Subject: New six-rotor model for next season

Hello,

We build radio-controlled aircraft and sell them through hobby dealers. They want a ready-built hexacopter for hobbyists who have outgrown a small quadcopter and want to carry a camera. We expect to sell 3,000 a year.

It should have a 460 mm motor diagonal and a nominal take-off mass of 1000 g without the camera. With propellers on, it must fit a shelf space 750 x 750 mm and 140 mm high. The camera and its mount weigh up to 150 g, in a housing 72 mm wide and 65 mm high, held by two M3 screws 18 mm apart. It must stay on at 10 g.

Customers already own three-cell 11.1 V, 2200 mAh, 40C packs with T plugs, 105 x 34 x 24 mm, and will use those. Full throttle should draw about 730 W. We want 8 minutes of hover without the camera. Dealers stock propellers from 7 to 10 inches with a plain 5 mm bore and hubs up to 8.5 mm thick; one of these should fit when a customer runs out of ours.

People fly from cut grass in dry weather and land badly. It must take a landing at 1 m/s with the camera on. Whatever breaks must be replaceable by the owner with hand tools and no soldering. The pilot must be able to tell the nose from the tail in the air.

Dealers will ask about 330 euros for it, so parts and assembly should stay under 150 euros, with modest tooling.

We have assembly benches, a small machine shop and printers for trial parts. Our regular suppliers cover electronics, composites, rubber and foam, plastics, castings, sheet metal, springs, turned parts and finishing.

Regards,
Product manager

## Design

**What a bad landing asks for**

The weights add up early: plates and guard 204 g, arms 191, motors with propellers 382, speed controllers 104, boards and receiver 40, pack 195 and fasteners 24. That is 1.14 kg, or 1.29 kg with the camera. The wiring isn't counted; it may add about 50 g, which raises the landing force by only about 2%, so I size for 1.29 kg.

I estimate that a foot gives 1 mm for 11 N, still to be tested. Six feet make 66 N/mm. At 1 m/s the craft sinks √(1.29/66,000) = 4.4 mm, and with its weight each foot sees about 51 N. Friction adds about 31 N sideways. The camera at 10 g pulls with 15 N.

**Fitting six rotors on 460 mm**

Neighbouring motors stand 230 mm apart. Nine-inch propellers (228.6 mm) would pass within 1.4 mm of each other, and ten-inch ones would collide. Seven-inch ones fit, but ideal hover power rises as diameter falls, by about 14% against eight inches, and hover time matters. I take 203 mm propellers of 114 mm pitch, with 27 mm between discs. The swept size is 663 x 601 mm.

One arm could point straight ahead, but its root would fill the camera's place. I put one arm out to each side, which leaves the nose open between two front arms. Those two are white and the other four yellow, which shows the pilot the nose.

**One broken arm must not scrap the frame**

A one-piece moulded frame needs a very large tool, and one broken arm scraps it. Tube arms need separate motor mounts, root clamps and legs, six times over. I choose a separate moulded arm that includes motor pad, leg and root. One mould serves all 18,000 a year, and it runs both colours.

The arms need a centre. On a single 1.5 mm plate, a landing puts 51 N x 149 mm = 7.6 N m into a lobe 36 mm wide where the arm's root ends. That is about 560 MPa, twice what 6061-T6 bears. Two plates 20 mm apart turn the same moment into a pull and a push of about 350 N, and the stress falls to roughly 10 to 20 MPa. A skid that drags the foot outward raises the pull to (51 x 138 + 31 x 77)/21.5 = 440 N and the push to about 410 N, or at most about 25 MPa along the plates, against the 190 MPa of 5052-H32. What their bending between the arms adds, and whether the push buckles the thin top plate, are still to be worked out. The gap holds the 12 mm beam and leaves 8 mm below it for leads.

The plates are laser-cut aluminium, which needs no tooling. The top one is 6061-T6. The bottom one is 5052-H32 because its camera tab is folded to an inside radius of 1.5 mm, equal to its thickness, where 6061-T6 is likely to crack.

**An arm that is light and doesn't hum**

The arm is PA6-GF30, 22.4 mm wide at the root and about 20 mm at the neck. Five crossed cells open its 2 mm top skin, with thin webs below. Hover turns the rotors at about 87 to 95 Hz. I estimate that the arm bends at 65 Hz and twists at 120 Hz, either side of that; both need testing.

A lug on top locates the arm in a window of the top plate, with three screws above and two below. The lower two enter 20 mm posts, which also space the plates. Every M2.5 screw runs in a brass insert, so the arm can come off repeatedly.

The leg stands 12.6 mm outside the motor's axis, so that its root clears the motor screws' flanges. It is a tapered blade crossed by a rib. About halfway down, friction gives 31 N x 28 mm on a section modulus of about 13 mm³, or 67 MPa. That is below the roughly 100 MPa of moist material.

The mould parts at the arm's top face. Only the slot for the speed controller's tie needs a side pin.

**Thrust, torque and current**

730 W at 11.1 V is 66 A, or 11 A a motor. A bought 2210 outrunner of 1150 rpm/V gives 60/(2π x 1150) = 0.0083 N m/A, so 0.09 N m at full throttle. That should turn the propeller at about 9,500 rpm for 6 N, to be tested. Six rotors then lift 36 N against 12.7 N with the camera. The drive is direct. Two 693 ball bearings carry the shaft.

A turned 6061-T6 adapter screws to the motor. Two flats on its 5 mm stud drive our moulded propellers, and a plain 5 mm bore fits the same stud under the lock nut. The propellers need two moulds, one for each hand.

**Power and signals**

The pack feeds a distribution board between the plates through a T plug and 12 AWG leads. Each arm has a 20 A fuse, 18 AWG wire, an XT30 plug and a 20 A speed controller tied under the beam. A blown fuse stops only its own arm. The phase wires end in bullets that pass through the motor pad.

The flight controller floats on four soft dampers above the top plate, under a slotted guard. Its leads arch forward and pass down through a rubber-edged slot. Two speed controllers supply its 5 V through a diode each, and either can carry it alone. The receiver hangs under the top plate, with its aerials in tubes below the metal.

**Pack and camera under the belly**

The pack lies crosswise on two rubber strips, in a strap. The strap's underside clears the floor by 26 mm. The camera tab folds down at the nose, and the bottom plate's front lobes are cut back to a bay 75 mm wide for the 72 mm housing.

With the camera on, the strap moves to the rear slots and the pack lies 35 mm further aft. That returns 0.185 x 35 = 6.5 kg mm of at least 0.15 x 84.5 = 12.7. Four rotors trim the rest, at least 61 N mm, with about 0.08 N each or a little more.

**Building and repairing it**

1. Each arm is completed on the bench with motor, speed controller and leads.
2. The arms go under the top plate while its underside is open, and the signal leads are plugged in.
3. The bottom plate closes the frame, and the XT30 plugs are joined from the side.
4. Guard, propellers and pack follow.

To change an arm, the owner takes out twelve bottom screws and three top ones, because the lug can't drop until the bottom plate is off. The motor and speed controller move across on screws, plugs, tape and new ties.

**Check against the brief**

- Motor diagonal 460 mm: met.
- Shelf space: met, at 663 x 601 mm and 121.5 mm high over the studs.
- Take-off mass 1000 g: missed, at about 1140 g before wiring. With it the craft is some 190 g over, which can't come out of 204 g of plates and guard, nor out of about 290 g of motors that must take 730 W, so I ask the buyer: may it weigh about 1190 g?
- Camera screws and housing width: met, with 3.6 mm slots 18 mm apart and 72 mm in a 75 mm bay. A 65 mm housing centred on the screw slots clears the floor by only 8.5 mm and the top plate by 2.5 mm.
- Camera at 10 g: to be tested. Fore and aft, the tab bears 15 N x 14.25 mm on a 28 x 1.5 mm section, 20 MPa. Up and down, the two screws hold only by friction in their upright slots. A landing at 1 m/s pulls harder, with 6 x 51 x 0.15/1.29 = 36 N, so their tightening torque must be worked out for that.
- Customers' pack: met. Its 34 mm width fits between strap slots 35.2 mm apart, its T plug fits ours, and 40 x 2.2 = 88 A covers the 66 A.
- 730 W: to be tested, with throttle capped at 88%. The T plug is rated for 60 A continuously and 75 A at peak, so 66 A is for bursts only. Only the pack's charge limits their length yet, to 2 minutes; a safe length must be worked out from the plug's heating and set in the flight controller.
- Hover of 8 minutes: to be tested. At an estimated 10 A, 80% of the pack lasts 10.6 minutes.
- Dealers' propellers: met for bore and hub in eight inches or less, as seat, hub, washer and nut take 5.5 + 8.5 + 1 + 6.2 = 21.2 mm of the 22.5 mm stud; larger ones don't fit the spacing.
- Landing at 1 m/s: to be tested. It takes about 5 mm, which leaves a centred camera housing 3.5 mm. A heavier drop will hit it; longer legs must prevent that, within the 18.5 mm of height that the shelf leaves.
- Repair without soldering: met for arms, motors, speed controllers and propellers, since spare arms are sold with their inserts fitted, spare motors with their bullets and spare speed controllers with their leads and plugs, but an arm costs fifteen frame screws and a speed controller twelve. A blown fuse is soldered to the distribution board and costs the owner the whole board. That changes without soldering too, by screws, plugs and a new tie, and it is sold as a spare with its leads, their plugs and the battery lead's sleeve fitted. Plates (the bottom one with its rubber strips fitted), receiver and flight controller, with its header fitted, also change by screws, plugs, dampers, tape and ties.
- Nose visible: to be tested in flight.
- Dry weather and cut grass: to be tested. The boards are open, and the aerial tubes end 15.5 mm above the floor.
- 3,000 a year and 150 euros: not costed; parts, assembly time and tooling must be priced before release. One arm mould, two propeller moulds, untooled plates and bought motors serve both.

The model that follows still has the full weight. I won't release it until the buyer has agreed to the mass.

The main battery lead has no fuse, because a blown one would drop the craft. I rely on its sleeve and tie instead. Pulling the T plug is the only way to isolate the pack.

design.py (build123d, millimetres) builds the pieces and their assembly, and ends with product, the parts list, where each made piece names the folder of its shop programs. Part 1 of 2:

FILE: design.py
"""Hexacopter, 460 mm motor diagonal. x points right, y to the nose, z up; the six feet stand on z = 0."""
import functools
import math

from build123d import *


# ---- Layout. Arms count anticlockwise from the right-hand one; those with an odd number turn anticlockwise.
STATIONS = ["right", "front right", "front left", "left", "rear left", "rear right"]
ARMS = len(STATIONS)
ARM_STEP = 360 // ARMS
WHITE = (1, 2)  # the nose
MOTOR_R = 230
PROP_ANGLES = [-73, -42, 29, 99, -51, 49]
DECK = 76  # top of the arms above the floor; the pack clears it by 26, a landing at 1 m/s takes 5 and a drop of 0.5 m takes 15
GAP = 20  # between the plates
FLOOR = DECK - GAP  # upper face of the bottom plate

# ---- Plates
PLATE_T = 1.5
SCALLOP_R, SCALLOP_FILLET = 81.5, 28
LOBE_R, LOBE_W, LOBE_FLARE = 118.5, 28.6, 8.3  # tip radius, tip width, degrees a side
BOTTOM_LOBE_R = 109.5
CORNER_R = 1.5
ARC_SLOT_R, ARC_SLOT_W, ARC_SLOT_ANGLE, ARC_SLOT_CORNER = 55.5, 9, 30, 3
PORT_R, PORT_D = 70, 9
LUG_R, WINDOW_L, WINDOW_W = 106, 8.5, 13
TOP_SCREWS = [(98, 0), (114, 7), (114, -7)]  # along and across an arm
BOTTOM_SCREWS = [(104.5, 7), (104.5, -7)]
CLEAR_M2, CLEAR_M25, CLEAR_M3 = 2.2, 3.1, 3.6
STRAP_SLOT_L, STRAP_SLOT_W = 24, 3  # to trim a camera, the strap takes the rear one and the rear arc slot, and the pack lies 35 further aft
TOP_CUTOUT_D = 36  # lightens the top plate under the controller
CUTOUTS, CUTOUT_CORNER = [(0, 0, 44, 24), (0, 35, 36, 22), (0, -35, 36, 22), (42.5, 0, 9, 22), (-42.5, 0, 9, 22)], 4  # x, y, length, width; no metal lies under the main joints
TAB_ROOT_W, TAB_W, TAB_L, TAB_FILLET, BEND_R = 28, 36, 21, 4, 1.5  # camera tab, folded down under the nose
TAB_SLOTS, TAB_SLOT_Z, TAB_SLOT_L = 18, 12, 10  # for two M3 screws
BAY_W, BAY_CORNER = 75, 3  # the bottom plate's front lobes make way for an action camera in its housing, 72 x 65
GUARD_X, GUARD_Y, GUARD_H = 45, 55, 25  # standoff pattern and height
GUARD_EAR, GUARD_FILLET = 4.5, 4
GUARD_SLOTS, GUARD_SLOT_L, GUARD_SLOT_W = (-13.5, -6, 6, 13.5), 38, 3.5

# ---- Arm: x is the distance from the craft's centre, z = 0 its top face
ROOT_R, ROOT_W, NECK_W, NECK_FILLET = 94, 22.4, 19.6, 50
BEAM_H, SKIN, RIM = 12, 2, 2.4  # depth and walls: the arm bends at 65 Hz and twists at 120, either side of hover's 87 to 95 and below its blade note
DRAFT, CORE_DRAFT, BLEND = 0.6, 1, 0.8
CELLS, CELL_R, CELL_PITCH, CELL_L, CELL_W, CELL_RIB, CELL_FILLET = 5, 128.5, 19.1, 16.8, 13.3, 2, 0.7
WEB_T, THROAT_W = 1.1, 18.8  # the ribs' lower edge; the hollow behind the last cell
HOLLOW_W = (14.6, 15.2, 16, 16.8, 17.2)  # between the rails, cell by cell: they thicken toward the root
TIE_SLOT_W, TIE_SLOT_H = 2.8, 1.4  # across the beam, for the ESC's tie
LUG_PLAY, LUG_H = 0.25, 1.8
BOSS_D, BOSS_H, BOSS_CORE = 7.4, 8, 2.6
INSERT_BORE, INSERT_L, INSERT_HOLE = 3.5, 4, 6  # the standard hole of an M2.5 heat-set insert, d + 1; its knurl is larger and melts into the wall
GUSSET_Y, GUSSET_T, GUSSET_OUT = 9.4, 2.4, 128
PAD_D = 33
PAD_T, PAD_RELIEF = 3.5, 8  # the relief clears the shaft's clip
PAD_SEAT, PAD_SEAT_PLAY = 0.5, 0.2  # a recess centres the motor's base
MOUNT_X, MOUNT_Y, MOUNT_HOLE, MOUNT_TURN = 16, 19, 3.3, 45  # standard 16 x 19 M3 motor face
LEAD_R, LEAD_SLOT_L, LEAD_SLOT_W, AIR_SLOT_W = 9.5, 7.4, 5.2, 3.4  # the phase wires pass with their bullets on; cooling air at the sides
LEG_R, LEG_T, LEG_W, FOOT_W = 12.6, 2.8, 16, 6  # from the motor's axis; the blend at its root clears the motor screws' flanges
LEG_RIB, LEG_RIB_TOP, LEG_RIB_FOOT = 2.6, (6, 16), (10.1, 13.8)  # thickness, and where the rib begins and ends

# ---- Motor 2210, 1150 rpm/V, bought complete and balanced: z = 0 is its mounting face
BASE_D, BASE_T = 26, 3.5
BASE_VENT_W, BASE_VENT_ANGLE = 5, 18  # a bullet passes
SHOULDER_D, STATOR_Z, TUBE_TOP, TUBE_BORE = 12, 6.5, 19.5, 6.8
STATOR_D, STATOR_H, STATOR_BORE, TEETH = 22, 10, 10, 12
YOKE_D, TOOTH_W, SHOE_T, SLOT_MOUTH, COIL_OVER = 13.4, 1.7, 0.8, 1.3, 1.7
BOND = 0.04  # play on diameter for adhesive
PRESS = 0.04  # by which a sprung contact or a shrunk sleeve is drawn tight
SHAFT_D, SHAFT_END, SHAFT_TOP, GROOVE_D, GROOVE_W = 3, -2.2, 25.5, 2.3, 0.65  # it stops on the floor of the cap's bore; groove for DIN 6799 2.3
BEARING_D, BEARING_W, INNER_RING_D = 8, 4, 4.4  # 693ZZ
BEARING_SEAT_D = 8.02  # for retaining compound
SHIM_T, CLIP_T = 0.3, 0.6
BELL_D, RING_BORE, RING_Z, RING_TOP = 27.6, 25.6, 5, 19
MAGNETS, MAGNET_ANGLE, MAGNET_H, AIR_GAP = 14, 20, 11, 0.3  # north and south poles face the stator in turn
COMB_W, COMB_H = 1.1, 1.5  # teeth of the cap that space the magnets
SPIGOT_Z, CAP_BORE, WEB_Z, CAP_TOP, CAP_BEVEL = 17, 23.8, 20.5, 23.5, 1.2
PILOT_D, PILOT_TOP, PILOT_PLAY = 7, 26.5, 0.04
CAP_VENT_R, CAP_VENT_W, CAP_VENT_ANGLE, CAP_VENTS = 10.4, 2.5, 28, 6
ADAPTER_SCREWS, ADAPTER_SCREW_R = 3, 7
LEAD_IN = 0.3

# ---- Propeller adapter: z = 0 is the face that it stands on
FLANGE_D, FLANGE_T, SEAT_D, SEAT_H, SOCKET_H = 18, 2.5, 9.8, 5.5, 3.5
STUD_D, STUD_PITCH, STUD_H, STUD_CHAMFER = 5, 0.8, 22.5, 0.6  # M5: a stock propeller with a plain 5 mm bore and a hub of up to 8.5 seats and locks as well
DRIVE_AF, DRIVE_PLAY = 4.2, 0.05  # two flats along the stud drive the hub
RELIEF_D, RELIEF_Z, RELIEF_W = 3.9, 10.5, 2
WASHER_D, WASHER_BORE, WASHER_T = 10, 5.3, 1  # ISO 7089 M5, under a nylon-insert nut

# ---- Propeller 8 x 4.5: z = 0 is the underside of the hub
PROP_D, PROP_PITCH = 203, 114
HUB_D, HUB_H, HUB_BORE = 12.4, 7, 5.1
BLADE_Z, CAMBER, TWIST_FADE = 2.7, 0.045, 19  # the twist fades out inside this radius
BLADE_EDGE, THICKEST = 0.5, 0.3  # land of the trailing edge, the least that fills; share of the chord at which the blade is thickest
BLADE = [  # radius, leading edge, trailing edge, thickness
    (1.5, 5.2, -4.8, 3.6), (6, 6.4, -4.1, 3.6), (11, 7.6, -3.2, 3.5), (16, 8.6, -2.7, 3.3), (21, 9.4, -2.5, 3.1), (26, 10.1, -2.9, 2.9),
    (32, 10.9, -3.9, 2.7), (40, 11.6, -5.8, 2.4), (50, 12.2, -8, 2.1), (60, 12.2, -9.5, 1.9), (70, 11.5, -10.1, 1.7), (80, 10, -9.9, 1.5),
    (87, 8.4, -9.3, 1.4), (93, 6.5, -8.4, 1.3), (97, 4.6, -7.4, 1.25), (100, 2.2, -6.2, 1.2), (PROP_D / 2, -0.4, -4.9, 1.1)]

# ---- Electrics
BOARD_T, BOARD_CORNER, BOARD_HOLE = 1.6, 3, 3.2
FC_SIZE, FC_HOLES, FC_Y = 45, 37, -1  # flight controller
# Hollow ball dampers, 0.3 N/mm along and 0.06 across: the 17 g controller floats at 42 and 19 Hz, and a third of hover's 87 Hz reaches it at most
DAMPER_D, DAMPER_H, DAMPER_WALL, DAMPER_BORE = 8.5, 8, 0.7, 2.4
DAMPER_NECK, DAMPER_FLANGE, DAMPER_COLLAR, DAMPER_BARB = 4, 6, 0.8, 1.5  # it buttons into 4 mm holes
PIN_PITCH, PIN_W, PIN_HOLE, PIN_OUT, PLUG_L, PLUG_W, CONTACT_W = 2.54, 0.64, 1, 6, 14, 2.5, 0.6  # standard three-pin servo plug
CHANNELS, HEADER_BACK = 5, 5.5  # receiver channels in use; from a board's edge to its header's first row of holes
COLUMNS = ARMS + CHANNELS + 1  # the last one takes the pack's voltage
PDB_SIZE, PDB_HOLES, SPACER_H = 54, 45, 4  # power distribution board
ESC_PAD_R, ESC_PAD_Y, ESC_PAD_HOLE, FUSE_R, FUSE_H = 23, 3, 1.6, 16, 2.8
MAIN_PAD_Y, MAIN_PAD_HOLE, MAIN_ANGLE = 6.5, 3.2, -30
ESC_R, ESC_L, ESC_W, ESC_H, ESC_CORNER, SLEEVE_T = 177.5, 39, 23, 8, 2.5, 0.4
ESC_FACE = -1.1  # top of its board, from the middle of the sleeve
BULLET_D, BULLET_IN, BULLET_SLEEVE_D, BULLET_OUT, BULLET_PITCH, BULLET_Z = 3.5, 7, 4.8, 11, 5.5, 1
TAPE_L, TAPE_W, TAPE_T = 36, 19, 1
RX_L, RX_W, RX_H, RX_Y = 38, 20, 9, -40.5  # receiver
PACK_L, PACK_W, PACK_H = 105, 34, 24  # 3S 2200 mAh
GRIP_L, GRIP_W, GRIP_T, SOFT_CORNER = 66, 10, 2, 2
GRIP_X, GRIP_Y = 31, -17  # two strips, which bear the pack in both of its places
STRAP_W, STRAP_T = 20, 1.2
TIE_W, TIE_T, TIE_HEAD, TIE_Y = 2.5, 1, (4.7, 5, 3.6), 2.45  # a tie wedges in the vee of the crossed ribs
T_PLUG_L, T_PLUG_W, T_PLUG_H, T_POLE, T_CUP_L = 8, 13, 7.5, 2.8, 4
T_PLUG_AT, T_PLUG_RISE, T_PLUG_ANGLE = (80, -20), 4.5, -67  # it hangs a little above the middle of the pack
XT_R, XT_W, XT_H, XT_POLE, XT_KEY, XT_SOCKET_L, XT_PLUG_L, XT_NOSE_L, XT_WALL = 84, 10.2, 5.2, 2.5, 1.4, 5, 9, 6, 0.6  # XT30 plug of each arm
RELIEF_AT, RELIEF_SLOT_L, RELIEF_SLOT_W = (52, -47), 4.2, 1.6  # a tie holds the battery lead's sleeve to the bottom plate
LOOP_AT, LEAD_TURN_Y = (105, -88), -71  # the far corner of that lead's loop, and where it turns in between the plates
LEAD_SLEEVE_T, LEAD_SLEEVE_OUT, LEAD_SLEEVE_IN = 0.7, 19, 8  # wall; how far the sleeve runs before that turn, and on past the tie
AERIALS, AERIAL_D, TUBE_D, TUBE_WALL, TUBE_L = [(24, -68), (24, 68)], 1.1, 3.2, 0.6, 42  # each 31 mm tip hangs below the metal, one behind the pack and one before it
GROMMET_HOLE, GROMMET_BORE, GROMMET_D, GROMMET_FLANGE = 5, 3, 8, 1.5
EDGING_T, EDGING_LIP = 0.6, 1.5
SHRINK_T, POLE_SLEEVE_L, PHASE_SLEEVE_L = 0.5, 17, 8  # shrink sleeves: behind the T plug, and where the phase wires enter a motor
PHASE_D, POWER_D, MAIN_D, SERVO_D = 1.8, 2.2, 4, 1.1  # 20, 18, 12 and 26 AWG
BEND = 3.2  # a wire's bend radius, in diameters
PHASE_LAY, SERVO_LAY = 1.9, 1.2  # spacing of the cores
RED, BLACK_CORE, WHITE_CORE, BLUE = "#9c2228", "#1a1a1a", "#e8e4e0", "#2a3f9a"

ROOF = DECK + PLATE_T
BELLY = FLOOR - PLATE_T
FC_Z = ROOF + DAMPER_H
PDB_Z = FLOOR + SPACER_H
ESC_Z = -BEAM_H - TAPE_T - ESC_H / 2
RX_Z = DECK - TAPE_T - RX_H / 2
PACK_Z = BELLY - GRIP_T - PACK_H / 2
STRAP_Y = PACK_W / 2 + STRAP_T / 2
PLUG_Y = FC_Y + FC_SIZE / 2
LEAD_SLEEVE_W, LEAD_SLEEVE_H = MAIN_D + 2 * LEAD_SLEEVE_T, 2 * (MAIN_D + LEAD_SLEEVE_T)
CELL_X = [CELL_R + i * CELL_PITCH for i in range(CELLS)]
TIE_SLOT_AT = ((CELL_X[2] + CELL_X[3]) / 2, 0, -BEAM_H / 2)
ROW_Z = [(i + 0.5) * PIN_PITCH for i in range(3)]
UP, DOWN = (Align.CENTER, Align.CENTER, Align.MIN), (Align.CENTER, Align.CENTER, Align.MAX)


def tan(degrees):
    return math.tan(math.radians(degrees))


def polar(r, degrees):
    return r * math.cos(math.radians(degrees)), r * math.sin(math.radians(degrees))


def turned(x, y, degrees):
    c, s = polar(1, degrees)
    return x * c - y * s, x * s + y * c


def corners(x, y):
    return [(i * x / 2, j * y / 2) for i, j in ((1, 1), (-1, 1), (-1, -1), (1, -1))]


def pin_row(count):
    return [(i - (count - 1) / 2) * PIN_PITCH for i in range(count)]


COLUMN_X, CHANNEL_Y = pin_row(COLUMNS), pin_row(CHANNELS)[::-1]
MOUNT_HOLES = [polar(d / 2, MOUNT_TURN + 90 * i) for i, d in enumerate((MOUNT_X, MOUNT_Y) * 2)]
ADAPTER_HOLES = [polar(ADAPTER_SCREW_R, 90 + 360 * i / ADAPTER_SCREWS) for i in range(ADAPTER_SCREWS)]
DAMPERS = [(x, y + FC_Y) for x, y in corners(FC_HOLES, FC_HOLES)]
ESC_PADS = [[turned(ESC_PAD_R, side * ESC_PAD_Y, k * ARM_STEP) for side in (1, -1)] for k in range(ARMS)]  # plus, minus
MAIN_PADS = [turned(0, side * MAIN_PAD_Y, MAIN_ANGLE) for side in (-1, 1)]  # plus, minus
SENSE_PADS = [(x, PDB_SIZE / 2 - HEADER_BACK) for x in pin_row(3)]


# ======================================================================== Plates
def star(tip_r):
    """The outline of both centre plates: a hexagon with a tapered lobe on each corner, and the wire openings."""
    with BuildSketch() as outline:
        RegularPolygon(SCALLOP_R, ARMS, major_radius=False)
        tip, root = (LOBE_W / 2 + (LOBE_R - r) * tan(LOBE_FLARE) for r in (tip_r, PORT_R))
        with PolarLocations(0, ARMS):
            Polygon((PORT_R, -root), (tip_r, -tip), (tip_r, tip), (PORT_R, root), align=None)
        fillet([v for v in outline.vertices() if math.hypot(v.X, v.Y) < ROOT_R], SCALLOP_FILLET)
        fillet([v for v in outline.vertices() if math.hypot(v.X, v.Y) > tip_r], CORNER_R)
        with PolarLocations(PORT_R, ARMS):
            Circle(PORT_D / 2, mode=Mode.SUBTRACT)
        with PolarLocations(0, ARMS, ARM_STEP / 2):
            add(arc_slot(), mode=Mode.SUBTRACT)
    return outline.sketch


def arc_slot():
    with BuildSketch(mode=Mode.PRIVATE) as slot:
        Circle(ARC_SLOT_R + ARC_SLOT_W / 2)
        Circle(ARC_SLOT_R - ARC_SLOT_W / 2, mode=Mode.SUBTRACT)
        Polygon((0, 0), polar(LOBE_R, -ARC_SLOT_ANGLE / 2), polar(LOBE_R, ARC_SLOT_ANGLE / 2), align=None, mode=Mode.INTERSECT)
        fillet([v for v in slot.vertices() if abs(v.Y) > 1], ARC_SLOT_CORNER)
    return slot.sketch


def make_top_plate():
    outline = star(LOBE_R)
    with BuildPart() as plate:
        with BuildSketch():
            add(outline)
            with PolarLocations(LUG_R, ARMS):
                RectangleRounded(WINDOW_L, WINDOW_W, CORNER_R, mode=Mode.SUBTRACT)
            with PolarLocations(0, ARMS), Locations(*TOP_SCREWS):
                Circle(CLEAR_M25 / 2, mode=Mode.SUBTRACT)
            with Locations(*corners(GUARD_X, GUARD_Y)):
                Circle(CLEAR_M3 / 2, mode=Mode.SUBTRACT)
            with Locations(*DAMPERS):
                Circle(DAMPER_NECK / 2, mode=Mode.SUBTRACT)
            with Locations((0, FC_Y)):
                Circle(TOP_CUTOUT_D / 2, mode=Mode.SUBTRACT)
        extrude(amount=PLATE_T)
    return plate.part


def bottom_face():
    outline = star(BOTTOM_LOBE_R)
    with BuildSketch() as face:
        add(outline)
        with Locations((0, SCALLOP_R)):
            RectangleRounded(BAY_W, BAY_W, BAY_CORNER, align=(Align.CENTER, Align.MIN), mode=Mode.SUBTRACT)
        for x, y, length, width in CUTOUTS:
            with Locations((x, y)):
                RectangleRounded(length, width, CUTOUT_CORNER, mode=Mode.SUBTRACT)
        with Locations(*AERIALS):
            Circle(GROMMET_HOLE / 2, mode=Mode.SUBTRACT)
        with PolarLocations(0, ARMS), Locations(*BOTTOM_SCREWS):
            Circle(CLEAR_M25 / 2, mode=Mode.SUBTRACT)
        with Locations(*corners(PDB_HOLES, PDB_HOLES)):
            Circle(CLEAR_M3 / 2, mode=Mode.SUBTRACT)
        with Locations((0, STRAP_Y), (0, -STRAP_Y)):
            SlotOverall(STRAP_SLOT_L, STRAP_SLOT_W, mode=Mode.SUBTRACT)
        with Locations(RELIEF_AT), GridLocations(LEAD_SLEEVE_W + TIE_T, 0, 2, 1):
            SlotOverall(RELIEF_SLOT_L, RELIEF_SLOT_W, rotation=90, mode=Mode.SUBTRACT)
    return face.sketch


def camera_tab():
    """y = 0 is where the bend ends."""
    flare = (TAB_W - TAB_ROOT_W) / 2
    with BuildSketch() as tab:
        Polygon((TAB_ROOT_W / 2, 0), (TAB_W / 2, flare), (TAB_W / 2, TAB_L), (-TAB_W / 2, TAB_L), (-TAB_W / 2, flare), (-TAB_ROOT_W / 2, 0), align=None)
        fillet([v for v in tab.vertices() if v.Y > 1], TAB_FILLET)
        with Locations((0, TAB_SLOT_Z)), GridLocations(TAB_SLOTS, 0, 2, 1):
            SlotOverall(TAB_SLOT_L, CLEAR_M3, rotation=90, mode=Mode.SUBTRACT)
    return tab.sketch


def make_bottom_plate():
    face, tab = bottom_face(), camera_tab()
    with BuildPart() as plate:
        extrude(face, amount=PLATE_T)
        with BuildSketch(Plane.YZ), Locations((SCALLOP_R, -BEND_R)):
            Circle(BEND_R + PLATE_T)
            Circle(BEND_R, mode=Mode.SUBTRACT)
            Rectangle(TAB_L, TAB_L, align=Align.MIN, mode=Mode.INTERSECT)
        extrude(amount=TAB_ROOT_W / 2, both=True)
        with BuildSketch(Plane((0, SCALLOP_R + BEND_R, -BEND_R), x_dir=(1, 0, 0), z_dir=(0, 1, 0))):
            add(tab)
        extrude(amount=PLATE_T)
    return plate.part


def make_guard_plate():
    with BuildPart() as plate:
        with BuildSketch() as outline:
            Rectangle(GUARD_X, GUARD_Y)
            with Locations(*corners(GUARD_X, GUARD_Y)):
                Circle(GUARD_EAR)
            fillet([v for v in outline.vertices() if abs(v.X) < GUARD_X / 2 + 0.1 and abs(v.Y) < GUARD_Y / 2 + 0.1], GUARD_FILLET)
            with Locations(*corners(GUARD_X, GUARD_Y)):
                Circle(CLEAR_M3 / 2, mode=Mode.SUBTRACT)
            with Locations(*[(x, 0) for x in GUARD_SLOTS]):
                SlotOverall(GUARD_SLOT_L, GUARD_SLOT_W, rotation=90, mode=Mode.SUBTRACT)
        extrude(amount=PLATE_T)
    return plate.part


# ======================================================================== Arm
def landing_leg():
    """A tapered blade across the end of the pad, crossed by a rib"""
    lean = (DECK - BEAM_H) * tan(DRAFT)
    with BuildPart(mode=Mode.PRIVATE) as leg:
        with BuildSketch(Plane.XZ), Locations((LEG_R, 0)):
            Polygon((lean - LEG_T / 2, -DECK), (LEG_T / 2 - lean, -DECK), (LEG_T / 2, -BEAM_H), (-LEG_T / 2, -BEAM_H), align=None)
        extrude(amount=LEG_W, both=True)
        with BuildSketch(Plane.YZ) as front:
            Polygon((-FOOT_W / 2, -DECK), (FOOT_W / 2, -DECK), (LEG_W / 2, -BEAM_H), (-LEG_W / 2, -BEAM_H), align=None)
            fillet(front.vertices().group_by(Axis.Y)[0], 2)
        extrude(amount=PAD_D, mode=Mode.INTERSECT)
        for z, x0, x1, thick in ((-PAD_T, *LEG_RIB_TOP, LEG_RIB), (-DECK, *LEG_RIB_FOOT, LEG_RIB - 2 * lean)):
            with BuildSketch(Plane.XY.offset(z)), Locations(((x0 + x1) / 2, 0)):
                Rectangle(x1 - x0, thick)
        loft(ruled=True)
    return leg.part


def openings(length, rib, sides):
    """Two of the four triangles that crossed ribs leave of a cell, at the underside of the beam: those at its sides, or at its ends."""
    with BuildSketch(Plane.XY.offset(-BEAM_H), mode=Mode.PRIVATE) as cell:
        Rectangle(length, length * CELL_W / CELL_L)
        for side in (1, -1):
            Rectangle(2 * length, rib, rotation=side * math.degrees(math.atan2(CELL_W, CELL_L)), mode=Mode.SUBTRACT)
        fillet(cell.vertices(), CELL_FILLET)
    return [face for face in cell.sketch.faces() if (abs(face.center().Y) > 1) == sides]


def pocket(outline, depth, blend=0):
    """A drafted pocket from the underside of the beam; blend rounds its floor."""
    with BuildPart(mode=Mode.PRIVATE) as steel:
        extrude(outline, amount=depth, dir=(0, 0, 1))
        draft(steel.faces() - steel.faces().filter_by(Plane.XY), Plane.XY.offset(-BEAM_H), CORE_DRAFT)
        if blend:
            fillet(steel.edges().group_by(Axis.Z)[-1], blend)
    return steel.part


def lattice_cell(hollow):
    """What the core takes out of one crossed cell: under the top flange, ribs and rails are thin webs."""
    with BuildPart(mode=Mode.PRIVATE) as cell:
        for sides, length in ((True, hollow * CELL_L / CELL_W), (False, CELL_PITCH - WEB_T)):
            add([pocket(face, BEAM_H) for face in openings(CELL_L, CELL_RIB, sides)])
            add([pocket(face, BEAM_H - SKIN, BLEND / 3) for face in openings(length, WEB_T, sides)])
    return cell.part


def motor_seat():
    """The recess in the pad that centres the motor"""
    r = (BASE_D + PAD_SEAT_PLAY) / 2
    return Cone(r, r + PAD_SEAT * tan(10), PAD_SEAT, align=DOWN, mode=Mode.PRIVATE)


def tie_slot(length):
    """The tapered slot across the beam, from its far side"""
    with BuildPart(mode=Mode.PRIVATE) as slot:
        with BuildSketch(Plane.XZ.offset(ROOT_W / 2)), Locations(TIE_SLOT_AT[::2]):
            Rectangle(TIE_SLOT_W, TIE_SLOT_H)
        extrude(amount=-length)
        draft(slot.faces() - slot.faces().filter_by(Plane.XZ), Plane.XZ.offset(ROOT_W / 2), DRAFT)
    return slot.part


def make_arm():
    seat, slot, leg, cells = motor_seat(), tie_slot(ROOT_W), landing_leg(), [lattice_cell(hollow) for hollow in HOLLOW_W]
    with BuildPart() as arm:
        with BuildSketch() as plan:  # beam and motor pad
            Polygon((ROOT_R, -ROOT_W / 2), (MOTOR_R, -NECK_W / 2), (MOTOR_R, NECK_W / 2), (ROOT_R, ROOT_W / 2), align=None)
            with Locations((MOTOR_R, 0)):
                Circle(PAD_D / 2)
            fillet([v for v in plan.vertices() if CELL_X[-1] < v.X < MOTOR_R], NECK_FILLET)
            fillet(plan.vertices().group_by(Axis.X)[0], 2)
        extrude(amount=-BEAM_H)
        draft(arm.faces() - arm.faces().filter_by(Plane.XY), Plane.XY, -DRAFT)

        for x, cell in zip(CELL_X, cells):
            with Locations((x, 0)):
                add(cell, mode=Mode.SUBTRACT)
        add(slot, mode=Mode.SUBTRACT)

        # The root is cored out from below, and its end wall is notched for the leads
        between = 2 * GUSSET_Y - GUSSET_T - 0.4
        for x0, x1, width, depth in ((ROOT_R + SKIN, CELL_R - CELL_PITCH / 2 - SKIN, between, BEAM_H - SKIN), (ROOT_R - 2 * SKIN, ROOT_R + 3 * SKIN, between - 2 * SKIN, BEAM_H - BOSS_H)):
            with BuildSketch(Plane.XY.offset(-BEAM_H), mode=Mode.PRIVATE) as root, Locations(((x0 + x1) / 2, 0)):
                RectangleRounded(x1 - x0, width, CORNER_R)
            add(pocket(root.sketch, depth, BLEND), mode=Mode.SUBTRACT)
        for places, depth in ((TOP_SCREWS, BOSS_H), (BOTTOM_SCREWS, GAP)):  # insert bosses; the long ones space the plates
            with Locations(*places):
                Cone(BOSS_D / 2 - depth * tan(DRAFT), BOSS_D / 2, depth, align=DOWN)
        for y in (GUSSET_Y, -GUSSET_Y):  # gussets from the rails to the bottom plate
            for z, x0, x1, thick in ((-BEAM_H, ROOT_R + 2, GUSSET_OUT, GUSSET_T), (-GAP, ROOT_R + 3, BOTTOM_LOBE_R, GUSSET_T - 0.4)):
                with BuildSketch(Plane.XY.offset(z)), Locations(((x0 + x1) / 2, y)):
                    Rectangle(x1 - x0, thick)
            loft(ruled=True)

        with BuildSketch(), Locations((LUG_R, 0)):  # locating lug
            RectangleRounded(WINDOW_L - 2 * LUG_PLAY, WINDOW_W - 2 * LUG_PLAY, CORNER_R)
        extrude(amount=LUG_H, taper=CORE_DRAFT)
        chamfer(arm.faces().sort_by(Axis.Z)[-1].edges(), LEAD_IN)
        with Locations((LUG_R, 0, -SKIN)):  # cored under the lug
            Cone(2.6, 2.3, LUG_H, align=UP, mode=Mode.SUBTRACT)
        with Locations(*TOP_SCREWS):
            Cylinder(INSERT_BORE / 2, INSERT_HOLE, align=DOWN, mode=Mode.SUBTRACT)
        with Locations(*[(x, y, -GAP) for x, y in BOTTOM_SCREWS]):
            Cylinder(INSERT_BORE / 2, INSERT_HOLE, align=UP, mode=Mode.SUBTRACT)
            Cone((BOSS_CORE + 0.4) / 2, BOSS_CORE / 2, GAP - SKIN, align=UP, mode=Mode.SUBTRACT)

        neck = CELL_X[-1] + CELL_PITCH / 2 + WEB_T
        with BuildSketch(Plane.XY.offset(-BEAM_H), mode=Mode.PRIVATE) as recess:  # for the motor screws' heads; it runs on into the neck
            with Locations((MOTOR_R, 0)):
                Circle(PAD_D / 2 - RIM)
            Polygon((neck, -THROAT_W / 2), (MOTOR_R, -PAD_D / 2 + RIM + 0.5), (MOTOR_R, PAD_D / 2 - RIM - 0.5), (neck, THROAT_W / 2), align=None)
            with Locations((MOTOR_R + LEG_R - LEG_T / 2, 0)):
                Rectangle(PAD_D, PAD_D, align=(Align.MIN, Align.CENTER), mode=Mode.SUBTRACT)
            fillet(recess.vertices().group_by(Axis.X)[-1] + [v for v in recess.vertices() if v.X < MOTOR_R], CORNER_R)
        with BuildSketch(Plane.XY.offset(-BEAM_H), mode=Mode.PRIVATE) as lip, Locations((MOTOR_R + LEG_R + LEG_T / 2, 0)):  # beyond the leg the pad is a plain lip
            RectangleRounded(PAD_D, PAD_D, CORNER_R, align=(Align.MIN, Align.CENTER))
        add([pocket(outline.sketch, BEAM_H - PAD_T, BLEND) for outline in (recess, lip)], mode=Mode.SUBTRACT)
        with BuildSketch(Plane.XY.offset(-PAD_T)), Locations((MOTOR_R, 0)):
            Circle(PAD_RELIEF / 2)
            with Locations(*MOUNT_HOLES):
                Circle(MOUNT_HOLE / 2)
            with Locations((-LEAD_R, 0)):
                SlotOverall(LEAD_SLOT_L, LEAD_SLOT_W, rotation=90)
            with Locations((0, LEAD_R), (0, -LEAD_R)):
                SlotOverall(LEAD_SLOT_L, AIR_SLOT_W)
        extrude(amount=PAD_T, mode=Mode.SUBTRACT)
        with Locations((MOTOR_R, 0)):
            add(seat, mode=Mode.SUBTRACT)
            add(leg)
    return arm.part


# ======================================================================== Motor
def make_motor_base():
    tube, seat, bore = (STATOR_BORE - BOND) / 2, BEARING_SEAT_D / 2, TUBE_BORE / 2
    with BuildPart() as base:
        with BuildSketch(Plane.XZ):
            Polygon((seat + LEAD_IN, 0), (BASE_D / 2 - LEAD_IN, 0), (BASE_D / 2, LEAD_IN), (BASE_D / 2, BASE_T - LEAD_IN), (BASE_D / 2 - LEAD_IN, BASE_T),
                    (SHOULDER_D / 2, BASE_T), (SHOULDER_D / 2, STATOR_Z), (tube, STATOR_Z), (tube, TUBE_TOP - LEAD_IN), (tube - LEAD_IN, TUBE_TOP),
                    (seat + LEAD_IN, TUBE_TOP), (seat, TUBE_TOP - LEAD_IN), (seat, TUBE_TOP - BEARING_W), (bore, TUBE_TOP - BEARING_W),
                    (bore, BEARING_W), (seat, BEARING_W), (seat, LEAD_IN), align=None)
        revolve(axis=Axis.Z)
        with BuildSketch():
            add(vents(LEAD_R, BASE_VENT_W, BASE_VENT_ANGLE, 4))
            with Locations(*MOUNT_HOLES):
                Circle(3 / 2)  # M3
        extrude(amount=BASE_T, mode=Mode.SUBTRACT)
    return base.part


def vents(r, width, angle, count):
    with BuildSketch(mode=Mode.PRIVATE) as slots:
        with BuildLine(mode=Mode.PRIVATE) as middle:
            CenterArc((0, 0), r, -angle / 2, angle)
        with PolarLocations(0, count):
            SlotArc(middle.wire(), width)
    return slots.sketch


def make_stator_core():
    with BuildPart() as core:
        with BuildSketch():
            Circle(STATOR_D / 2)
            Circle(STATOR_D / 2 - SHOE_T, mode=Mode.SUBTRACT)
            with PolarLocations(STATOR_D / 2, TEETH, 180 / TEETH):
                Rectangle(3 * SHOE_T, SLOT_MOUTH, mode=Mode.SUBTRACT)
            with PolarLocations(0, TEETH):
                Rectangle((STATOR_D - SHOE_T) / 2, TOOTH_W, align=(Align.MIN, Align.CENTER))
            Circle(YOKE_D / 2)
            Circle(STATOR_BORE / 2, mode=Mode.SUBTRACT)
        extrude(amount=STATOR_H)
    return core.part


def make_winding():
    """Twelve coils, and the ring of wire that links them under the core."""
    inner, outer = YOKE_D / 2 + 0.2, STATOR_D / 2 - SHOE_T - 0.4
    with BuildPart(mode=Mode.PRIVATE) as coil:
        for r in (inner, outer):
            with BuildSketch(Plane.YZ.offset(r)), Locations((0, STATOR_H / 2)):
                RectangleRounded(2 * r * tan(180 / TEETH) - 0.3, STATOR_H + 2 * COIL_OVER, 1.4)
        loft(ruled=True)
        Box(STATOR_D, TOOTH_W, STATOR_H, align=UP, mode=Mode.SUBTRACT)
    with BuildPart() as winding:
        with BuildSketch(Plane.XY.offset(-1.2)):
            Circle(inner + 0.6)
            Circle(inner - 0.4, mode=Mode.SUBTRACT)
        extrude(amount=0.8)
        with PolarLocations(0, TEETH):
            add(coil.part)
    return winding.part


def make_bell_cap():
    spigot, rim, pilot, bore = (RING_BORE - BOND) / 2, BELL_D / 2, (PILOT_D - PILOT_PLAY) / 2, SHAFT_D / 2
    with BuildPart() as cap:
        with BuildSketch(Plane.XZ):
            Polygon((CAP_BORE / 2, SPIGOT_Z), (spigot - LEAD_IN, SPIGOT_Z), (spigot, SPIGOT_Z + LEAD_IN), (spigot, RING_TOP), (rim, RING_TOP),
                    (rim, CAP_TOP - CAP_BEVEL), (rim - CAP_BEVEL, CAP_TOP), (pilot, CAP_TOP), (pilot, PILOT_TOP - LEAD_IN), (pilot - LEAD_IN, PILOT_TOP),
                    (0, PILOT_TOP), (0, SHAFT_TOP), (bore, SHAFT_TOP), (bore, WEB_Z + LEAD_IN), (bore + LEAD_IN, WEB_Z), (CAP_BORE / 2, WEB_Z), align=None)
        revolve(axis=Axis.Z)
        with BuildSketch(Plane.XY.offset(WEB_Z)):
            add(vents(CAP_VENT_R, CAP_VENT_W, CAP_VENT_ANGLE, CAP_VENTS))
            with Locations(*ADAPTER_HOLES):
                Circle(2 / 2)  # M2
        extrude(amount=CAP_TOP - WEB_Z, mode=Mode.SUBTRACT)
        with Locations((0, 0, SPIGOT_Z)), PolarLocations(CAP_BORE / 2, MAGNETS, 180 / MAGNETS):
            Box(spigot - LEAD_IN - CAP_BORE / 2 - 0.05, COMB_W, COMB_H, align=(Align.MIN, Align.CENTER, Align.MAX))
    return cap.part


def make_flux_ring():
    with BuildPart() as ring:
        with BuildSketch(Plane.XY.offset(RING_Z)):
            Circle(BELL_D / 2)
            Circle(RING_BORE / 2, mode=Mode.SUBTRACT)
        extrude(amount=RING_TOP - RING_Z)
        chamfer(ring.faces().sort_by(Axis.Z)[-1].inner_wires()[0].edges(), LEAD_IN)
    return ring.part


def make_magnet():
    with BuildPart() as magnet:
        with BuildSketch():
            Circle((RING_BORE - BOND) / 2)
            Circle(STATOR_D / 2 + AIR_GAP, mode=Mode.SUBTRACT)
            Polygon((0, 0), polar(BELL_D, -MAGNET_ANGLE / 2), polar(BELL_D, MAGNET_ANGLE / 2), align=None, mode=Mode.INTERSECT)
        extrude(amount=-MAGNET_H)
    return magnet.part


def make_motor_shaft():
    r, groove = SHAFT_D / 2, GROOVE_D / 2
    with BuildPart() as shaft:
        with BuildSketch(Plane.XZ):
            Polygon((0, SHAFT_END), (r - LEAD_IN, SHAFT_END), (r, SHAFT_END + LEAD_IN), (r, -SHIM_T - GROOVE_W), (groove, -SHIM_T - GROOVE_W), (groove, -SHIM_T),
                    (r, -SHIM_T), (r, SHAFT_TOP - LEAD_IN), (r - LEAD_IN, SHAFT_TOP), (0, SHAFT_TOP), align=None)
        revolve(axis=Axis.Z)
    return shaft.part


def make_bearing_outer():
    with BuildPart() as ring:
        Cylinder(BEARING_D / 2, BEARING_W, align=UP)
        chamfer(ring.edges().filter_by(GeomType.CIRCLE), 0.15)
        Cylinder(INNER_RING_D / 2 + 0.05, BEARING_W, align=UP, mode=Mode.SUBTRACT)
        with Locations((0, 0, 0), (0, 0, BEARING_W)):  # the shields lie below the ring's faces
            Cylinder(BEARING_D / 2 - 0.7, 0.6, mode=Mode.SUBTRACT)
    return ring.part


def make_sleeve(outside, bore, height, align=UP):
    """Shims, washers, spacers, inserts and inner rings."""
    with BuildPart() as sleeve:
        Cylinder(outside / 2, height, align=align)
        Cylinder(bore / 2, height, align=align, mode=Mode.SUBTRACT)
    return sleeve.part


def make_clip():
    with BuildPart() as clip:
        with BuildSketch():
            Circle(3)
            Circle(GROOVE_D / 2, mode=Mode.SUBTRACT)
            Polygon((0, -0.97), (1, -0.97), (3, -1.6), (3, 1.6), (1, 0.97), (0, 0.97), align=None, mode=Mode.SUBTRACT)
        extrude(amount=CLIP_T)
    return clip.part


# ======================================================================== Propeller and its fixing
def make_adapter():
    stud = STUD_D / 2
    with BuildPart() as adapter:
        with BuildSketch(Plane.XZ):
            Polygon((0, SOCKET_H), (PILOT_D / 2, SOCKET_H), (PILOT_D / 2, LEAD_IN), (PILOT_D / 2 + LEAD_IN, 0), (FLANGE_D / 2, 0), (FLANGE_D / 2, FLANGE_T),
                    (SEAT_D / 2, FLANGE_T), (SEAT_D / 2, SEAT_H), (stud, SEAT_H),
                    (stud, RELIEF_Z), (RELIEF_D / 2, RELIEF_Z), (RELIEF_D / 2, RELIEF_Z + RELIEF_W), (stud, RELIEF_Z + RELIEF_W),
                    (stud, STUD_H - STUD_CHAMFER), (stud - STUD_CHAMFER, STUD_H), (0, STUD_H), align=None)
        revolve(axis=Axis.Z)
        with Locations(*[(0, side * (DRIVE_AF + SEAT_D) / 2, SEAT_H) for side in (1, -1)]):
            Box(SEAT_D, SEAT_D, STUD_H, align=UP, mode=Mode.SUBTRACT)
        with Locations(*ADAPTER_HOLES):
            Cylinder(CLEAR_M2 / 2, FLANGE_T, align=UP, mode=Mode.SUBTRACT)
    return adapter.part


def blade_middle(r, lead, trail, y):
    """Height of the blade's cambered middle surface; the twist follows the pitch."""
    slope = PROP_PITCH / (2 * math.pi) * r ** 3 / (r ** 4 + TWIST_FADE ** 4)
    t = (lead - y) / (lead - trail)
    return BLADE_Z + slope * (y - (lead + trail) / 2) + CAMBER * (lead - trail) * min(r / TWIST_FADE / 2, 1) * 4 * t * (1 - t)


def blade_thickness(thick, t):
    """At the share t of the chord: an ellipse forms the nose, and a parabola runs out to the trailing edge."""
    if t < THICKEST:
        return thick * math.sqrt(1 - (1 - t / THICKEST) ** 2)
    return thick - (thick - BLADE_EDGE) * ((t - THICKEST) / (1 - THICKEST)) ** 2


def blade_section(r, lead, trail, thick):
    """A cambered aerofoil: one curve from the trailing edge along the face, round the nose and over the back."""
    steps = [i / 7 for i in range(-7, 8)]
    points = [(y := lead + (trail - lead) * s * s, blade_middle(r, lead, trail, y) + math.copysign(blade_thickness(thick, s * s), s) / 2) for s in steps]
    with BuildSketch(Plane.YZ.offset(r), mode=Mode.PRIVATE) as section:
        with BuildLine():
            add(Edge.make_spline([Vector(p) for p in points], parameters=steps))
            Line(points[-1], points[0])
        make_face()
    return section.sketch


def hub_bore():
    """It fits the stud and its flats, and has a lead-in at the underside"""
    with BuildPart(mode=Mode.PRIVATE) as bore:
        with BuildSketch():
            Circle(HUB_BORE / 2)
            Rectangle(HUB_D, DRIVE_AF + 2 * DRIVE_PLAY, mode=Mode.INTERSECT)
        extrude(amount=HUB_H)
        Cone(HUB_BORE / 2 + LEAD_IN, HUB_BORE / 2 + LEAD_IN - 1, 1, align=UP)
    return bore.part


@functools.cache
def make_propeller_ccw():
    sections = [blade_section(*row) for row in BLADE]
    with BuildPart(mode=Mode.PRIVATE) as blade:
        loft(sections)
    with BuildPart() as propeller:
        with BuildSketch(Plane.XZ):  # the hub leans in both ways from the parting line
            Polygon((0, 0), (HUB_D / 2 - 0.1, 0), (HUB_D / 2, BLADE_Z), (HUB_D / 2 - 0.2, HUB_H), (0, HUB_H), align=None)
        revolve(axis=Axis.Z)
        with PolarLocations(0, 2):
            add(blade.part)
        add(hub_bore(), mode=Mode.SUBTRACT)
    return propeller.part


def make_propeller_cw():
    other_hand = make_propeller_ccw()
    with BuildPart() as propeller:
        mirror(other_hand, Plane.XZ)
    return propeller.part


# ======================================================================== Boards and electrics
def make_flight_controller():
    with BuildPart() as board:
        with BuildSketch():
            RectangleRounded(FC_SIZE, FC_SIZE, BOARD_CORNER)
            with Locations(*corners(FC_HOLES, FC_HOLES)):
                Circle(DAMPER_NECK / 2, mode=Mode.SUBTRACT)
            with Locations((0, FC_SIZE / 2 - HEADER_BACK - PIN_PITCH)), GridLocations(PIN_PITCH, PIN_PITCH, COLUMNS, 3):
                Circle(PIN_HOLE / 2, mode=Mode.SUBTRACT)
        extrude(amount=BOARD_T)
    return board.part


def make_distribution_board():
    with BuildPart() as board:
        with BuildSketch():
            RectangleRounded(PDB_SIZE, PDB_SIZE, BOARD_CORNER)
            with Locations(*corners(PDB_HOLES, PDB_HOLES)):
                Circle(BOARD_HOLE / 2, mode=Mode.SUBTRACT)
            with Locations(*[pad for pair in ESC_PADS for pad in pair]):
                Circle(ESC_PAD_HOLE / 2, mode=Mode.SUBTRACT)
            with Locations(*MAIN_PADS):
                Circle(MAIN_PAD_HOLE / 2, mode=Mode.SUBTRACT)
            with Locations(*SENSE_PADS):
                Circle(PIN_HOLE / 2, mode=Mode.SUBTRACT)
        extrude(amount=BOARD_T)
    return board.part


def make_damper_rubber():
    """z = 0 is the top plate's upper face; a barbed neck at each end is pulled through its hole."""
    neck, flange, ball = DAMPER_NECK / 2, DAMPER_FLANGE / 2, (DAMPER_H - DAMPER_COLLAR) / 2
    with BuildPart() as rubber:
        with BuildSketch(Plane.XZ):
            with Locations((0, DAMPER_H / 2)):
                Ellipse(DAMPER_D / 2, ball)
            for z, way, panel in ((0, -1, PLATE_T), (DAMPER_H, 1, BOARD_T)):
                end = [(0, -DAMPER_COLLAR), (flange, -DAMPER_COLLAR), (flange, 0), (neck, 0), (neck, panel), (flange, panel), (flange, panel + DAMPER_BARB / 3),
                       (neck - LEAD_IN, panel + DAMPER_BARB), (0, panel + DAMPER_BARB)]
                Polygon(*[(r, z + way * out) for r, out in end][::way], align=None)
            with Locations((0, DAMPER_H / 2)):
                Ellipse(DAMPER_D / 2 - DAMPER_WALL, ball - DAMPER_WALL, mode=Mode.SUBTRACT)
            with Locations((DAMPER_BORE / 2, 0)):
                Rectangle(DAMPER_D, 4 * DAMPER_H, align=(Align.MIN, Align.CENTER), mode=Mode.INTERSECT)
        revolve(axis=Axis.Z)
    return rubber.part


def make_grommet():
    """z = 0 is the plate's upper face."""
    with BuildPart() as grommet:
        with Locations((0, 0, 0), (0, 0, -PLATE_T - GROMMET_FLANGE)):
            Cylinder(GROMMET_D / 2, GROMMET_FLANGE, align=UP)
        fillet(grommet.edges().filter_by(GeomType.CIRCLE), 0.6)
        Cylinder(GROMMET_HOLE / 2, PLATE_T, align=DOWN)
        Cylinder(GROMMET_BORE / 2, 2 * GROMMET_D, mode=Mode.SUBTRACT)
    return grommet.part


def make_slot_edging():
    """A rubber channel round the slot that the servo leads pass through"""
    slot = arc_slot()
    with BuildPart() as edging:
        for z, height, reach in ((-EDGING_T, EDGING_T, EDGING_LIP), (0, PLATE_T, 0), (PLATE_T, EDGING_T, EDGING_LIP)):
            with BuildSketch(Plane.XY.offset(z)):
                add(slot)
                if reach:
                    offset(amount=reach)
            extrude(amount=height)
        with BuildSketch(Plane.XY.offset(-EDGING_T)):
            add(slot)
            offset(amount=-EDGING_T)
        extrude(amount=PLATE_T + 2 * EDGING_T, mode=Mode.SUBTRACT)
    return edging.part


def make_header(columns, rows):
    """Angled pins; z = 0 is the top of the board, and the plugs butt against y = 0, its edge."""
    with BuildPart() as header:
        Box(columns * PIN_PITCH, PIN_PITCH, rows * PIN_PITCH, align=(Align.CENTER, Align.MAX, Align.MIN))
        for x in pin_row(columns):
            with BuildSketch(Plane.YZ.offset(x - PIN_W / 2)):
                for row, z in enumerate(ROW_Z[:rows]):
                    y = -HEADER_BACK - row * PIN_PITCH - PIN_W / 2
                    with Locations((y, z + PIN_W / 2)):
                        Rectangle(PIN_OUT - y, PIN_W, align=(Align.MIN, Align.MAX))
                        Rectangle(PIN_W, z + BOARD_T + 1.3, align=(Align.MIN, Align.MAX))
            extrude(amount=PIN_W)
    return header.part


def make_servo_plug():
    """Its mouth lies at x = 0; two bevelled edges are its key."""
    with BuildPart() as plug:
        Box(PLUG_L, PLUG_W, 3 * PLUG_W, align=(Align.MIN, Align.CENTER, Align.CENTER))
        chamfer(plug.edges().filter_by(Axis.X).group_by(Axis.Y)[-1], 0.5)
        with Locations(*[(0, 0, i * PIN_PITCH) for i in (-1, 0, 1)]):
            Box(2 * PIN_OUT + 1, CONTACT_W, CONTACT_W, mode=Mode.SUBTRACT)
    return plug.part


def make_receiver():
    with BuildPart() as receiver:
        Box(RX_L, RX_W, RX_H)
        fillet(receiver.edges().filter_by(Axis.Z), 1.5)
        with Locations(*[(-RX_L / 2, y, i * PIN_PITCH) for y in CHANNEL_Y for i in (-1, 0, 1)]):
            Box(2 * PIN_OUT, PIN_W, PIN_W)
    return receiver.part


def make_esc_sleeve():
    with BuildPart() as sleeve:
        with BuildSketch(Plane.YZ):
            RectangleRounded(ESC_W, ESC_H, ESC_CORNER)
            RectangleRounded(ESC_W - 2 * SLEEVE_T, ESC_H - 2 * SLEEVE_T, ESC_CORNER - SLEEVE_T, mode=Mode.SUBTRACT)
        extrude(amount=ESC_L / 2, both=True)
    return sleeve.part


def make_esc_board():
    """The inside of a bought ESC"""
    room = ESC_H - 2 * SLEEVE_T
    with BuildPart() as esc:
        with Locations((0, 0, ESC_FACE)):
            Box(ESC_L - 1, ESC_W - 2.5, 1, align=DOWN)
        with Locations((5, 0, ESC_FACE - 1)), GridLocations(9, 6, 2, 3):  # three half bridges
            Box(6, 5, 0.9, align=DOWN)
        with Locations((5, 0, -3)):  # heat spreader
            Box(22, ESC_W - 5.5, room / 2 - 3, align=DOWN)
        with Locations((3, 0, ESC_FACE)):  # processor
            Box(7, 7, 1.2, align=UP)
        with Locations((-9, -6.5, ESC_FACE)):  # 5 V regulator
            Box(6.5, 6, 2.3, align=UP)
        with Locations((-12, 7, 0)):  # input capacitor
            Cylinder(room / 2, 13, rotation=(0, 90, 0))
        with Locations(*[(ESC_L / 2, i * BULLET_PITCH, BULLET_Z) for i in (-1, 0, 1)]):  # bullet sockets
            Cylinder(BULLET_D / 2 + 0.5, BULLET_IN + 1.5, rotation=(0, 90, 0), align=DOWN)
            Cylinder(BULLET_D / 2, BULLET_IN + 0.5, rotation=(0, 90, 0), align=DOWN, mode=Mode.SUBTRACT)
    return esc.part


def make_bullet():
    with BuildPart() as bullet:
        Cylinder(BULLET_D / 2, BULLET_IN, rotation=(0, 90, 0), align=DOWN)
        Cylinder(BULLET_SLEEVE_D / 2, BULLET_OUT, rotation=(0, 90, 0), align=UP)
        ends = bullet.edges().filter_by(GeomType.CIRCLE).group_by(Axis.X)
        chamfer(ends[0] + ends[-1], 0.6)
    return bullet.part


def make_phase_sleeve():
    """Shrunk over three wires that lie side by side"""
    with BuildPart() as sleeve:
        with BuildSketch():
            SlotCenterToCenter(2 * PHASE_LAY, PHASE_D + 2 * SHRINK_T, rotation=90)
            SlotCenterToCenter(2 * PHASE_LAY, PHASE_D, rotation=90, mode=Mode.SUBTRACT)
        extrude(amount=PHASE_SLEEVE_L / 2, both=True)
    return sleeve.part


def make_pad(length, width, thick):
    with BuildPart() as pad:
        with BuildSketch():
            RectangleRounded(length, width, SOFT_CORNER)
        extrude(amount=thick)
    return pad.part


def make_tape_pad():
    return make_pad(TAPE_L, TAPE_W, TAPE_T)


def make_grip_pad():
    return make_pad(GRIP_L, GRIP_W, GRIP_T)


def make_battery():
    with BuildPart() as pack:
        with Locations(*[(0, 0, i * PACK_H / 3) for i in (-1, 0, 1)]):  # three pouch cells
            Box(PACK_L - 8, PACK_W, PACK_H / 3)
        fillet(pack.edges().filter_by(Axis.X), 2)
        with BuildSketch(Plane.YZ):  # taped ends over the cells' tabs
            RectangleRounded(PACK_W - 2, PACK_H - 2, 2)
        extrude(amount=PACK_L / 2, both=True)
        with Locations((PACK_L / 2, -8, -3)):  # balance plug
            Box(12, 12.5, 5)
    return pack.part

def make_strap():
    """A loop over the bottom plate and under the pack; z = 0 is the plate's upper face."""
    depth = PLATE_T + GRIP_T + PACK_H
    with BuildPart() as strap:
        with BuildSketch(Plane.YZ), Locations((0, -depth / 2)):
            RectangleRounded(PACK_W + 2 * STRAP_T, depth + 2 * STRAP_T, STRAP_T + 0.8)
            RectangleRounded(PACK_W, depth, 0.8, mode=Mode.SUBTRACT)
        extrude(amount=STRAP_W / 2, both=True)
        with Locations((0, 0, -depth - STRAP_T)):  # the hooked overlap
            Box(STRAP_W, PACK_W - 6, STRAP_T, align=DOWN)
    return strap.part


def make_cable_tie(half_width, depth, shoulder):
    """Drawn tight over a crossing of the lattice, and round the leads under the arm."""
    def loop(more):
        side = [(half_width + more, -depth - more), (half_width + more, -BEAM_H - shoulder - 1 + more), (TIE_Y + more, -BEAM_H - shoulder + more), (TIE_Y + more, more)]
        return side + [(-y, z) for y, z in side[::-1]]

    with BuildPart() as tie:
        with BuildSketch(Plane.YZ) as band:
            Polygon(*loop(TIE_T), align=None)
            fillet(band.vertices().group_by(Axis.Y)[0] + band.vertices().group_by(Axis.Y)[-1], TIE_T)
            Polygon(*loop(0), align=None, mode=Mode.SUBTRACT)
        extrude(amount=TIE_W / 2, both=True)
        with Locations((0, 0, -depth - TIE_T / 2)):
            Box(*TIE_HEAD, align=DOWN)
    return tie.part


def make_esc_tie():
    """Through the slot in the beam and round the ESC; z = 0 is the arm's top face."""
    top, bottom = TIE_SLOT_AT[2] - TIE_SLOT_H / 2, ESC_Z - ESC_H / 2
    with BuildPart() as tie:
        with BuildSketch(Plane.YZ), Locations((0, (top + bottom) / 2)):
            RectangleRounded(ESC_W + 2 * TIE_T, top - bottom + 2 * TIE_T, 2 * TIE_T)
            RectangleRounded(ESC_W, top - bottom, TIE_T, mode=Mode.SUBTRACT)
        extrude(amount=TIE_W / 2, both=True)
        with Locations((0, 0, bottom - TIE_T / 2)):
            Box(*TIE_HEAD, align=DOWN)
    return tie.part


def make_relief_tie():
    """Through the bottom plate and over the battery lead's sleeve; z = 0 is the plate's upper face."""
    with BuildPart() as tie:
        with BuildSketch(Plane.XZ):
            for more, mode in ((TIE_T, Mode.ADD), (0, Mode.SUBTRACT)):
                with Locations((0, LEAD_SLEEVE_H - LEAD_SLEEVE_W / 2)):
                    Circle(LEAD_SLEEVE_W / 2 + more, mode=mode)
                    Rectangle(LEAD_SLEEVE_W + 2 * more, LEAD_SLEEVE_H - LEAD_SLEEVE_W / 2 + PLATE_T + more, align=(Align.CENTER, Align.MAX), mode=mode)
        extrude(amount=TIE_W / 2, both=True)
        with Locations((0, 0, LEAD_SLEEVE_H + TIE_T / 2)):
            Box(*TIE_HEAD, align=UP)
    return tie.part


def sleeve_way():
    """In plan: from outside the plates, round the turn and through the relief tie."""
    turn = Vector(RELIEF_AT[0], LEAD_TURN_Y)
    return turn + (Vector(LOOP_AT) - turn).normalized() * LEAD_SLEEVE_OUT, turn, Vector(RELIEF_AT[0], RELIEF_AT[1] + LEAD_SLEEVE_IN)


def make_lead_sleeve():
    """It keeps both cores of the unfused battery lead, one above the other, off the plate and its edge; z = 0 lies between them."""
    with BuildPart() as sleeve:
        with BuildLine() as way:
            FilletPolyline(*sleeve_way(), radius=BEND * MAIN_D)
        with BuildSketch(Plane.XZ.offset(-sleeve_way()[-1].Y)), Locations((RELIEF_AT[0], 0)):
            SlotCenterToCenter(MAIN_D, LEAD_SLEEVE_W, rotation=90)
            SlotCenterToCenter(MAIN_D, MAIN_D, rotation=90, mode=Mode.SUBTRACT)
        sweep(path=way.wire())
    return sleeve.part


def keyed_section(inset):
    """An XT30 housing; its two bevelled corners are the key."""
    with BuildSketch(Plane.YZ, mode=Mode.PRIVATE) as section:
        Rectangle(XT_W - 2 * inset, XT_H - 2 * inset)
        chamfer(section.vertices().group_by(Axis.X)[0], XT_KEY - inset / 2)
    return section.sketch


def make_arm_socket():
    """The live half; its nose enters the plug at x = 0."""
    body, nose = keyed_section(0), keyed_section(XT_WALL + 0.1)
    with BuildPart() as socket:
        extrude(body, amount=-XT_SOCKET_L)
        extrude(nose, amount=XT_NOSE_L)
        with Locations((0, XT_POLE), (0, -XT_POLE)):
            Cylinder((2 - PRESS) / 2, XT_NOSE_L, rotation=(0, 90, 0), align=UP, mode=Mode.SUBTRACT)
    return socket.part


def make_arm_plug():
    body, mouth = keyed_section(0), keyed_section(XT_WALL)
    with BuildPart() as plug:
        extrude(body, amount=XT_PLUG_L)
        extrude(mouth, amount=XT_NOSE_L, mode=Mode.SUBTRACT)
        with Locations((XT_NOSE_L, XT_POLE), (XT_NOSE_L, -XT_POLE)):  # 2 mm pins
            Cylinder(2 / 2, XT_NOSE_L - 1, rotation=(0, 90, 0), align=DOWN)
    return plug.part


def t_blades(thick):
    """The two blades of a T plug, one across the other."""
    with BuildSketch(Plane.YZ, mode=Mode.PRIVATE) as blades:
        with Locations((T_POLE, 0)):
            Rectangle(4, thick)
        with Locations((-T_POLE, 0)):
            Rectangle(thick, 4)
    return blades.sketch


def make_t_plug(male):
    """The halves meet at x = 0; the male one lies toward +x."""
    blades, way = (t_blades(1.2), 1) if male else (t_blades(1.2 - PRESS), -1)
    with BuildPart() as plug:
        with BuildSketch(Plane.YZ):
            RectangleRounded(T_PLUG_W, T_PLUG_H, 1)
        extrude(amount=way * T_PLUG_L)
        with Locations(*[(way * x, 0, side * T_PLUG_H / 2) for x in (2, 4, 6) for side in (1, -1)]):  # finger grooves
            Box(0.8, T_PLUG_W, 0.8, mode=Mode.SUBTRACT)
        extrude(blades, amount=1 - T_PLUG_L, mode=Mode.ADD if male else Mode.SUBTRACT)
        if male:
            with Locations((T_PLUG_L, T_POLE), (T_PLUG_L, -T_POLE)):  # solder cups, under the sleeves
                Cylinder((MAIN_D + PRESS) / 2, T_CUP_L, rotation=(0, 90, 0), align=UP)
    return plug.part


# ======================================================================== Standard fasteners
def make_screw(d, length, head_d, head_h, crown, drive):
    """crown: the height over which the head is rounded; drive: its hexagon socket, or 0 for a cross recess."""
    with BuildPart() as screw:
        with BuildSketch(Plane.XZ):
            with BuildLine():
                top = (head_d / 2 - crown, head_h)
                Polyline(top, (0, head_h), (0, -length), (0.38 * d, -length), (d / 2, 0.12 * d - length), (d / 2, 0), (head_d / 2, 0), (head_d / 2, head_h - crown))
                RadiusArc((head_d / 2, head_h - crown), top, -1.4 * crown)
            make_face()
        revolve(axis=Axis.Z)
        with BuildSketch(Plane.XY.offset(head_h)):
            if drive:
                RegularPolygon(drive / 2, 6, major_radius=False)
            else:
                Rectangle(d, 0.7)
                Rectangle(0.7, d)
        extrude(amount=-0.55 * head_h, mode=Mode.SUBTRACT)
    return screw.part


def make_motor_screw():
    """ISO 7380-2 M3 x 6: its flange spreads the 500 N of 0.3 N m over 29 mm2 of the pad, 17 MPa."""
    plain = make_screw(3, 6, 5.2, 1.65, 1, 2)
    with BuildPart() as screw:
        add(plain)
        Cylinder(6.9 / 2, 0.6, align=UP)
    return screw.part


def make_hexagon(d, across_flats, height, collar=0):
    """Standoff, nut, or lock nut with its collar."""
    with BuildPart() as hexagon:
        Cylinder(0.58 * across_flats, height, align=UP)
        chamfer(hexagon.edges().filter_by(GeomType.CIRCLE), 0.4)
        with BuildSketch():
            RegularPolygon(across_flats / 2, 6, major_radius=False)
        extrude(amount=height, mode=Mode.INTERSECT)
        if collar:
            with Locations((0, 0, height)):
                Cone(0.47 * across_flats, 0.4 * across_flats, collar, align=UP)
        Cylinder(d / 2, height + collar, align=UP, mode=Mode.SUBTRACT)
    return hexagon.part


# ======================================================================== Places
ARM_AT = [Rot(0, 0, k * ARM_STEP) * Pos(0, 0, DECK) for k in range(ARMS)]
MOTOR_AT = [at * Pos(MOTOR_R, 0, -PAD_SEAT) for at in ARM_AT]
ROTOR_AT = [at * Rot(0, 0, PROP_ANGLES[k] - k * ARM_STEP) for k, at in enumerate(MOTOR_AT)]
PROP_AT = [at * Pos(0, 0, CAP_TOP + SEAT_H) for at in ROTOR_AT]
ESC_AT = [at * Pos(ESC_R, 0, ESC_Z) for at in ARM_AT]
T_PLUG = Pos(*T_PLUG_AT, PACK_Z + T_PLUG_RISE) * Rot(0, 0, T_PLUG_ANGLE)
CAMERA_AT = [0, SCALLOP_R + BEND_R + PLATE_T, BELLY - BEND_R - TAB_SLOT_Z]
FLIP = Rot(180, 0, 0)
BEARING_Z = (0, TUBE_TOP - BEARING_W)
YELLOW = [k for k in range(ARMS) if k not in WHITE]
ARM = {k: f"Arm {colour}-{n + 1}" for colour, some in (("white", WHITE), ("yellow", YELLOW)) for n, k in enumerate(some)}
PROPS = {f"Propeller {hand} {colour}": [k for k in some if k % 2 == odd] for colour, some in (("white", WHITE), ("yellow", YELLOW)) for odd, hand in enumerate(("CW", "CCW"))}
PROP = {k: f"{name}-{n + 1}" for name, some in PROPS.items() for n, k in enumerate(some)}


def of(name, k, each=1):
    """The copies of a piece that belong to arm k."""
    return [f"{name}-{k * each + i + 1}" for i in range(each)]


def every(name, count):
    return of(name, 0, count)


def world(at, *point):
    return (at * Pos(*point)).position


# ======================================================================== Wiring
def cable(d, colour, way):
    """A wire along the corners of way, each rounded to a little over three diameters."""
    way, radius = [Vector(p) for p in way], BEND * d
    heading = [(b - a).normalized() for a, b in zip(way, way[1:])]
    stops = [(way[0], heading[0])]
    for corner, a, b in zip(way[1:], heading, heading[1:]):
        half = a.get_angle(b) / 2
        if half > 1:
            reach, bulge = radius * tan(half), radius / math.cos(math.radians(half)) - radius
            stops += [(corner - a * reach, a), *[(corner + (b - a).normalized() * bulge, (a + b).normalized())] * (half > 20), (corner + b * reach, b)]
    stops.append((way[-1], heading[-1]))
    return {"d": d, "finish": f"{colour} rubber", "through": [["frame", [round(v, 2) for v in p], [round(v, 3) for v in a]] for p, a in stops]}


def servo_lead(way, colours):
    """Signal, plus and minus side by side; a core without a colour is left out. way: corners, each with the step from the middle core to the signal's."""
    return [cable(SERVO_D, colour, [Vector(p) + Vector(step) * i for p, step in way]) for i, colour in zip((1, 0, -1), colours) if colour]
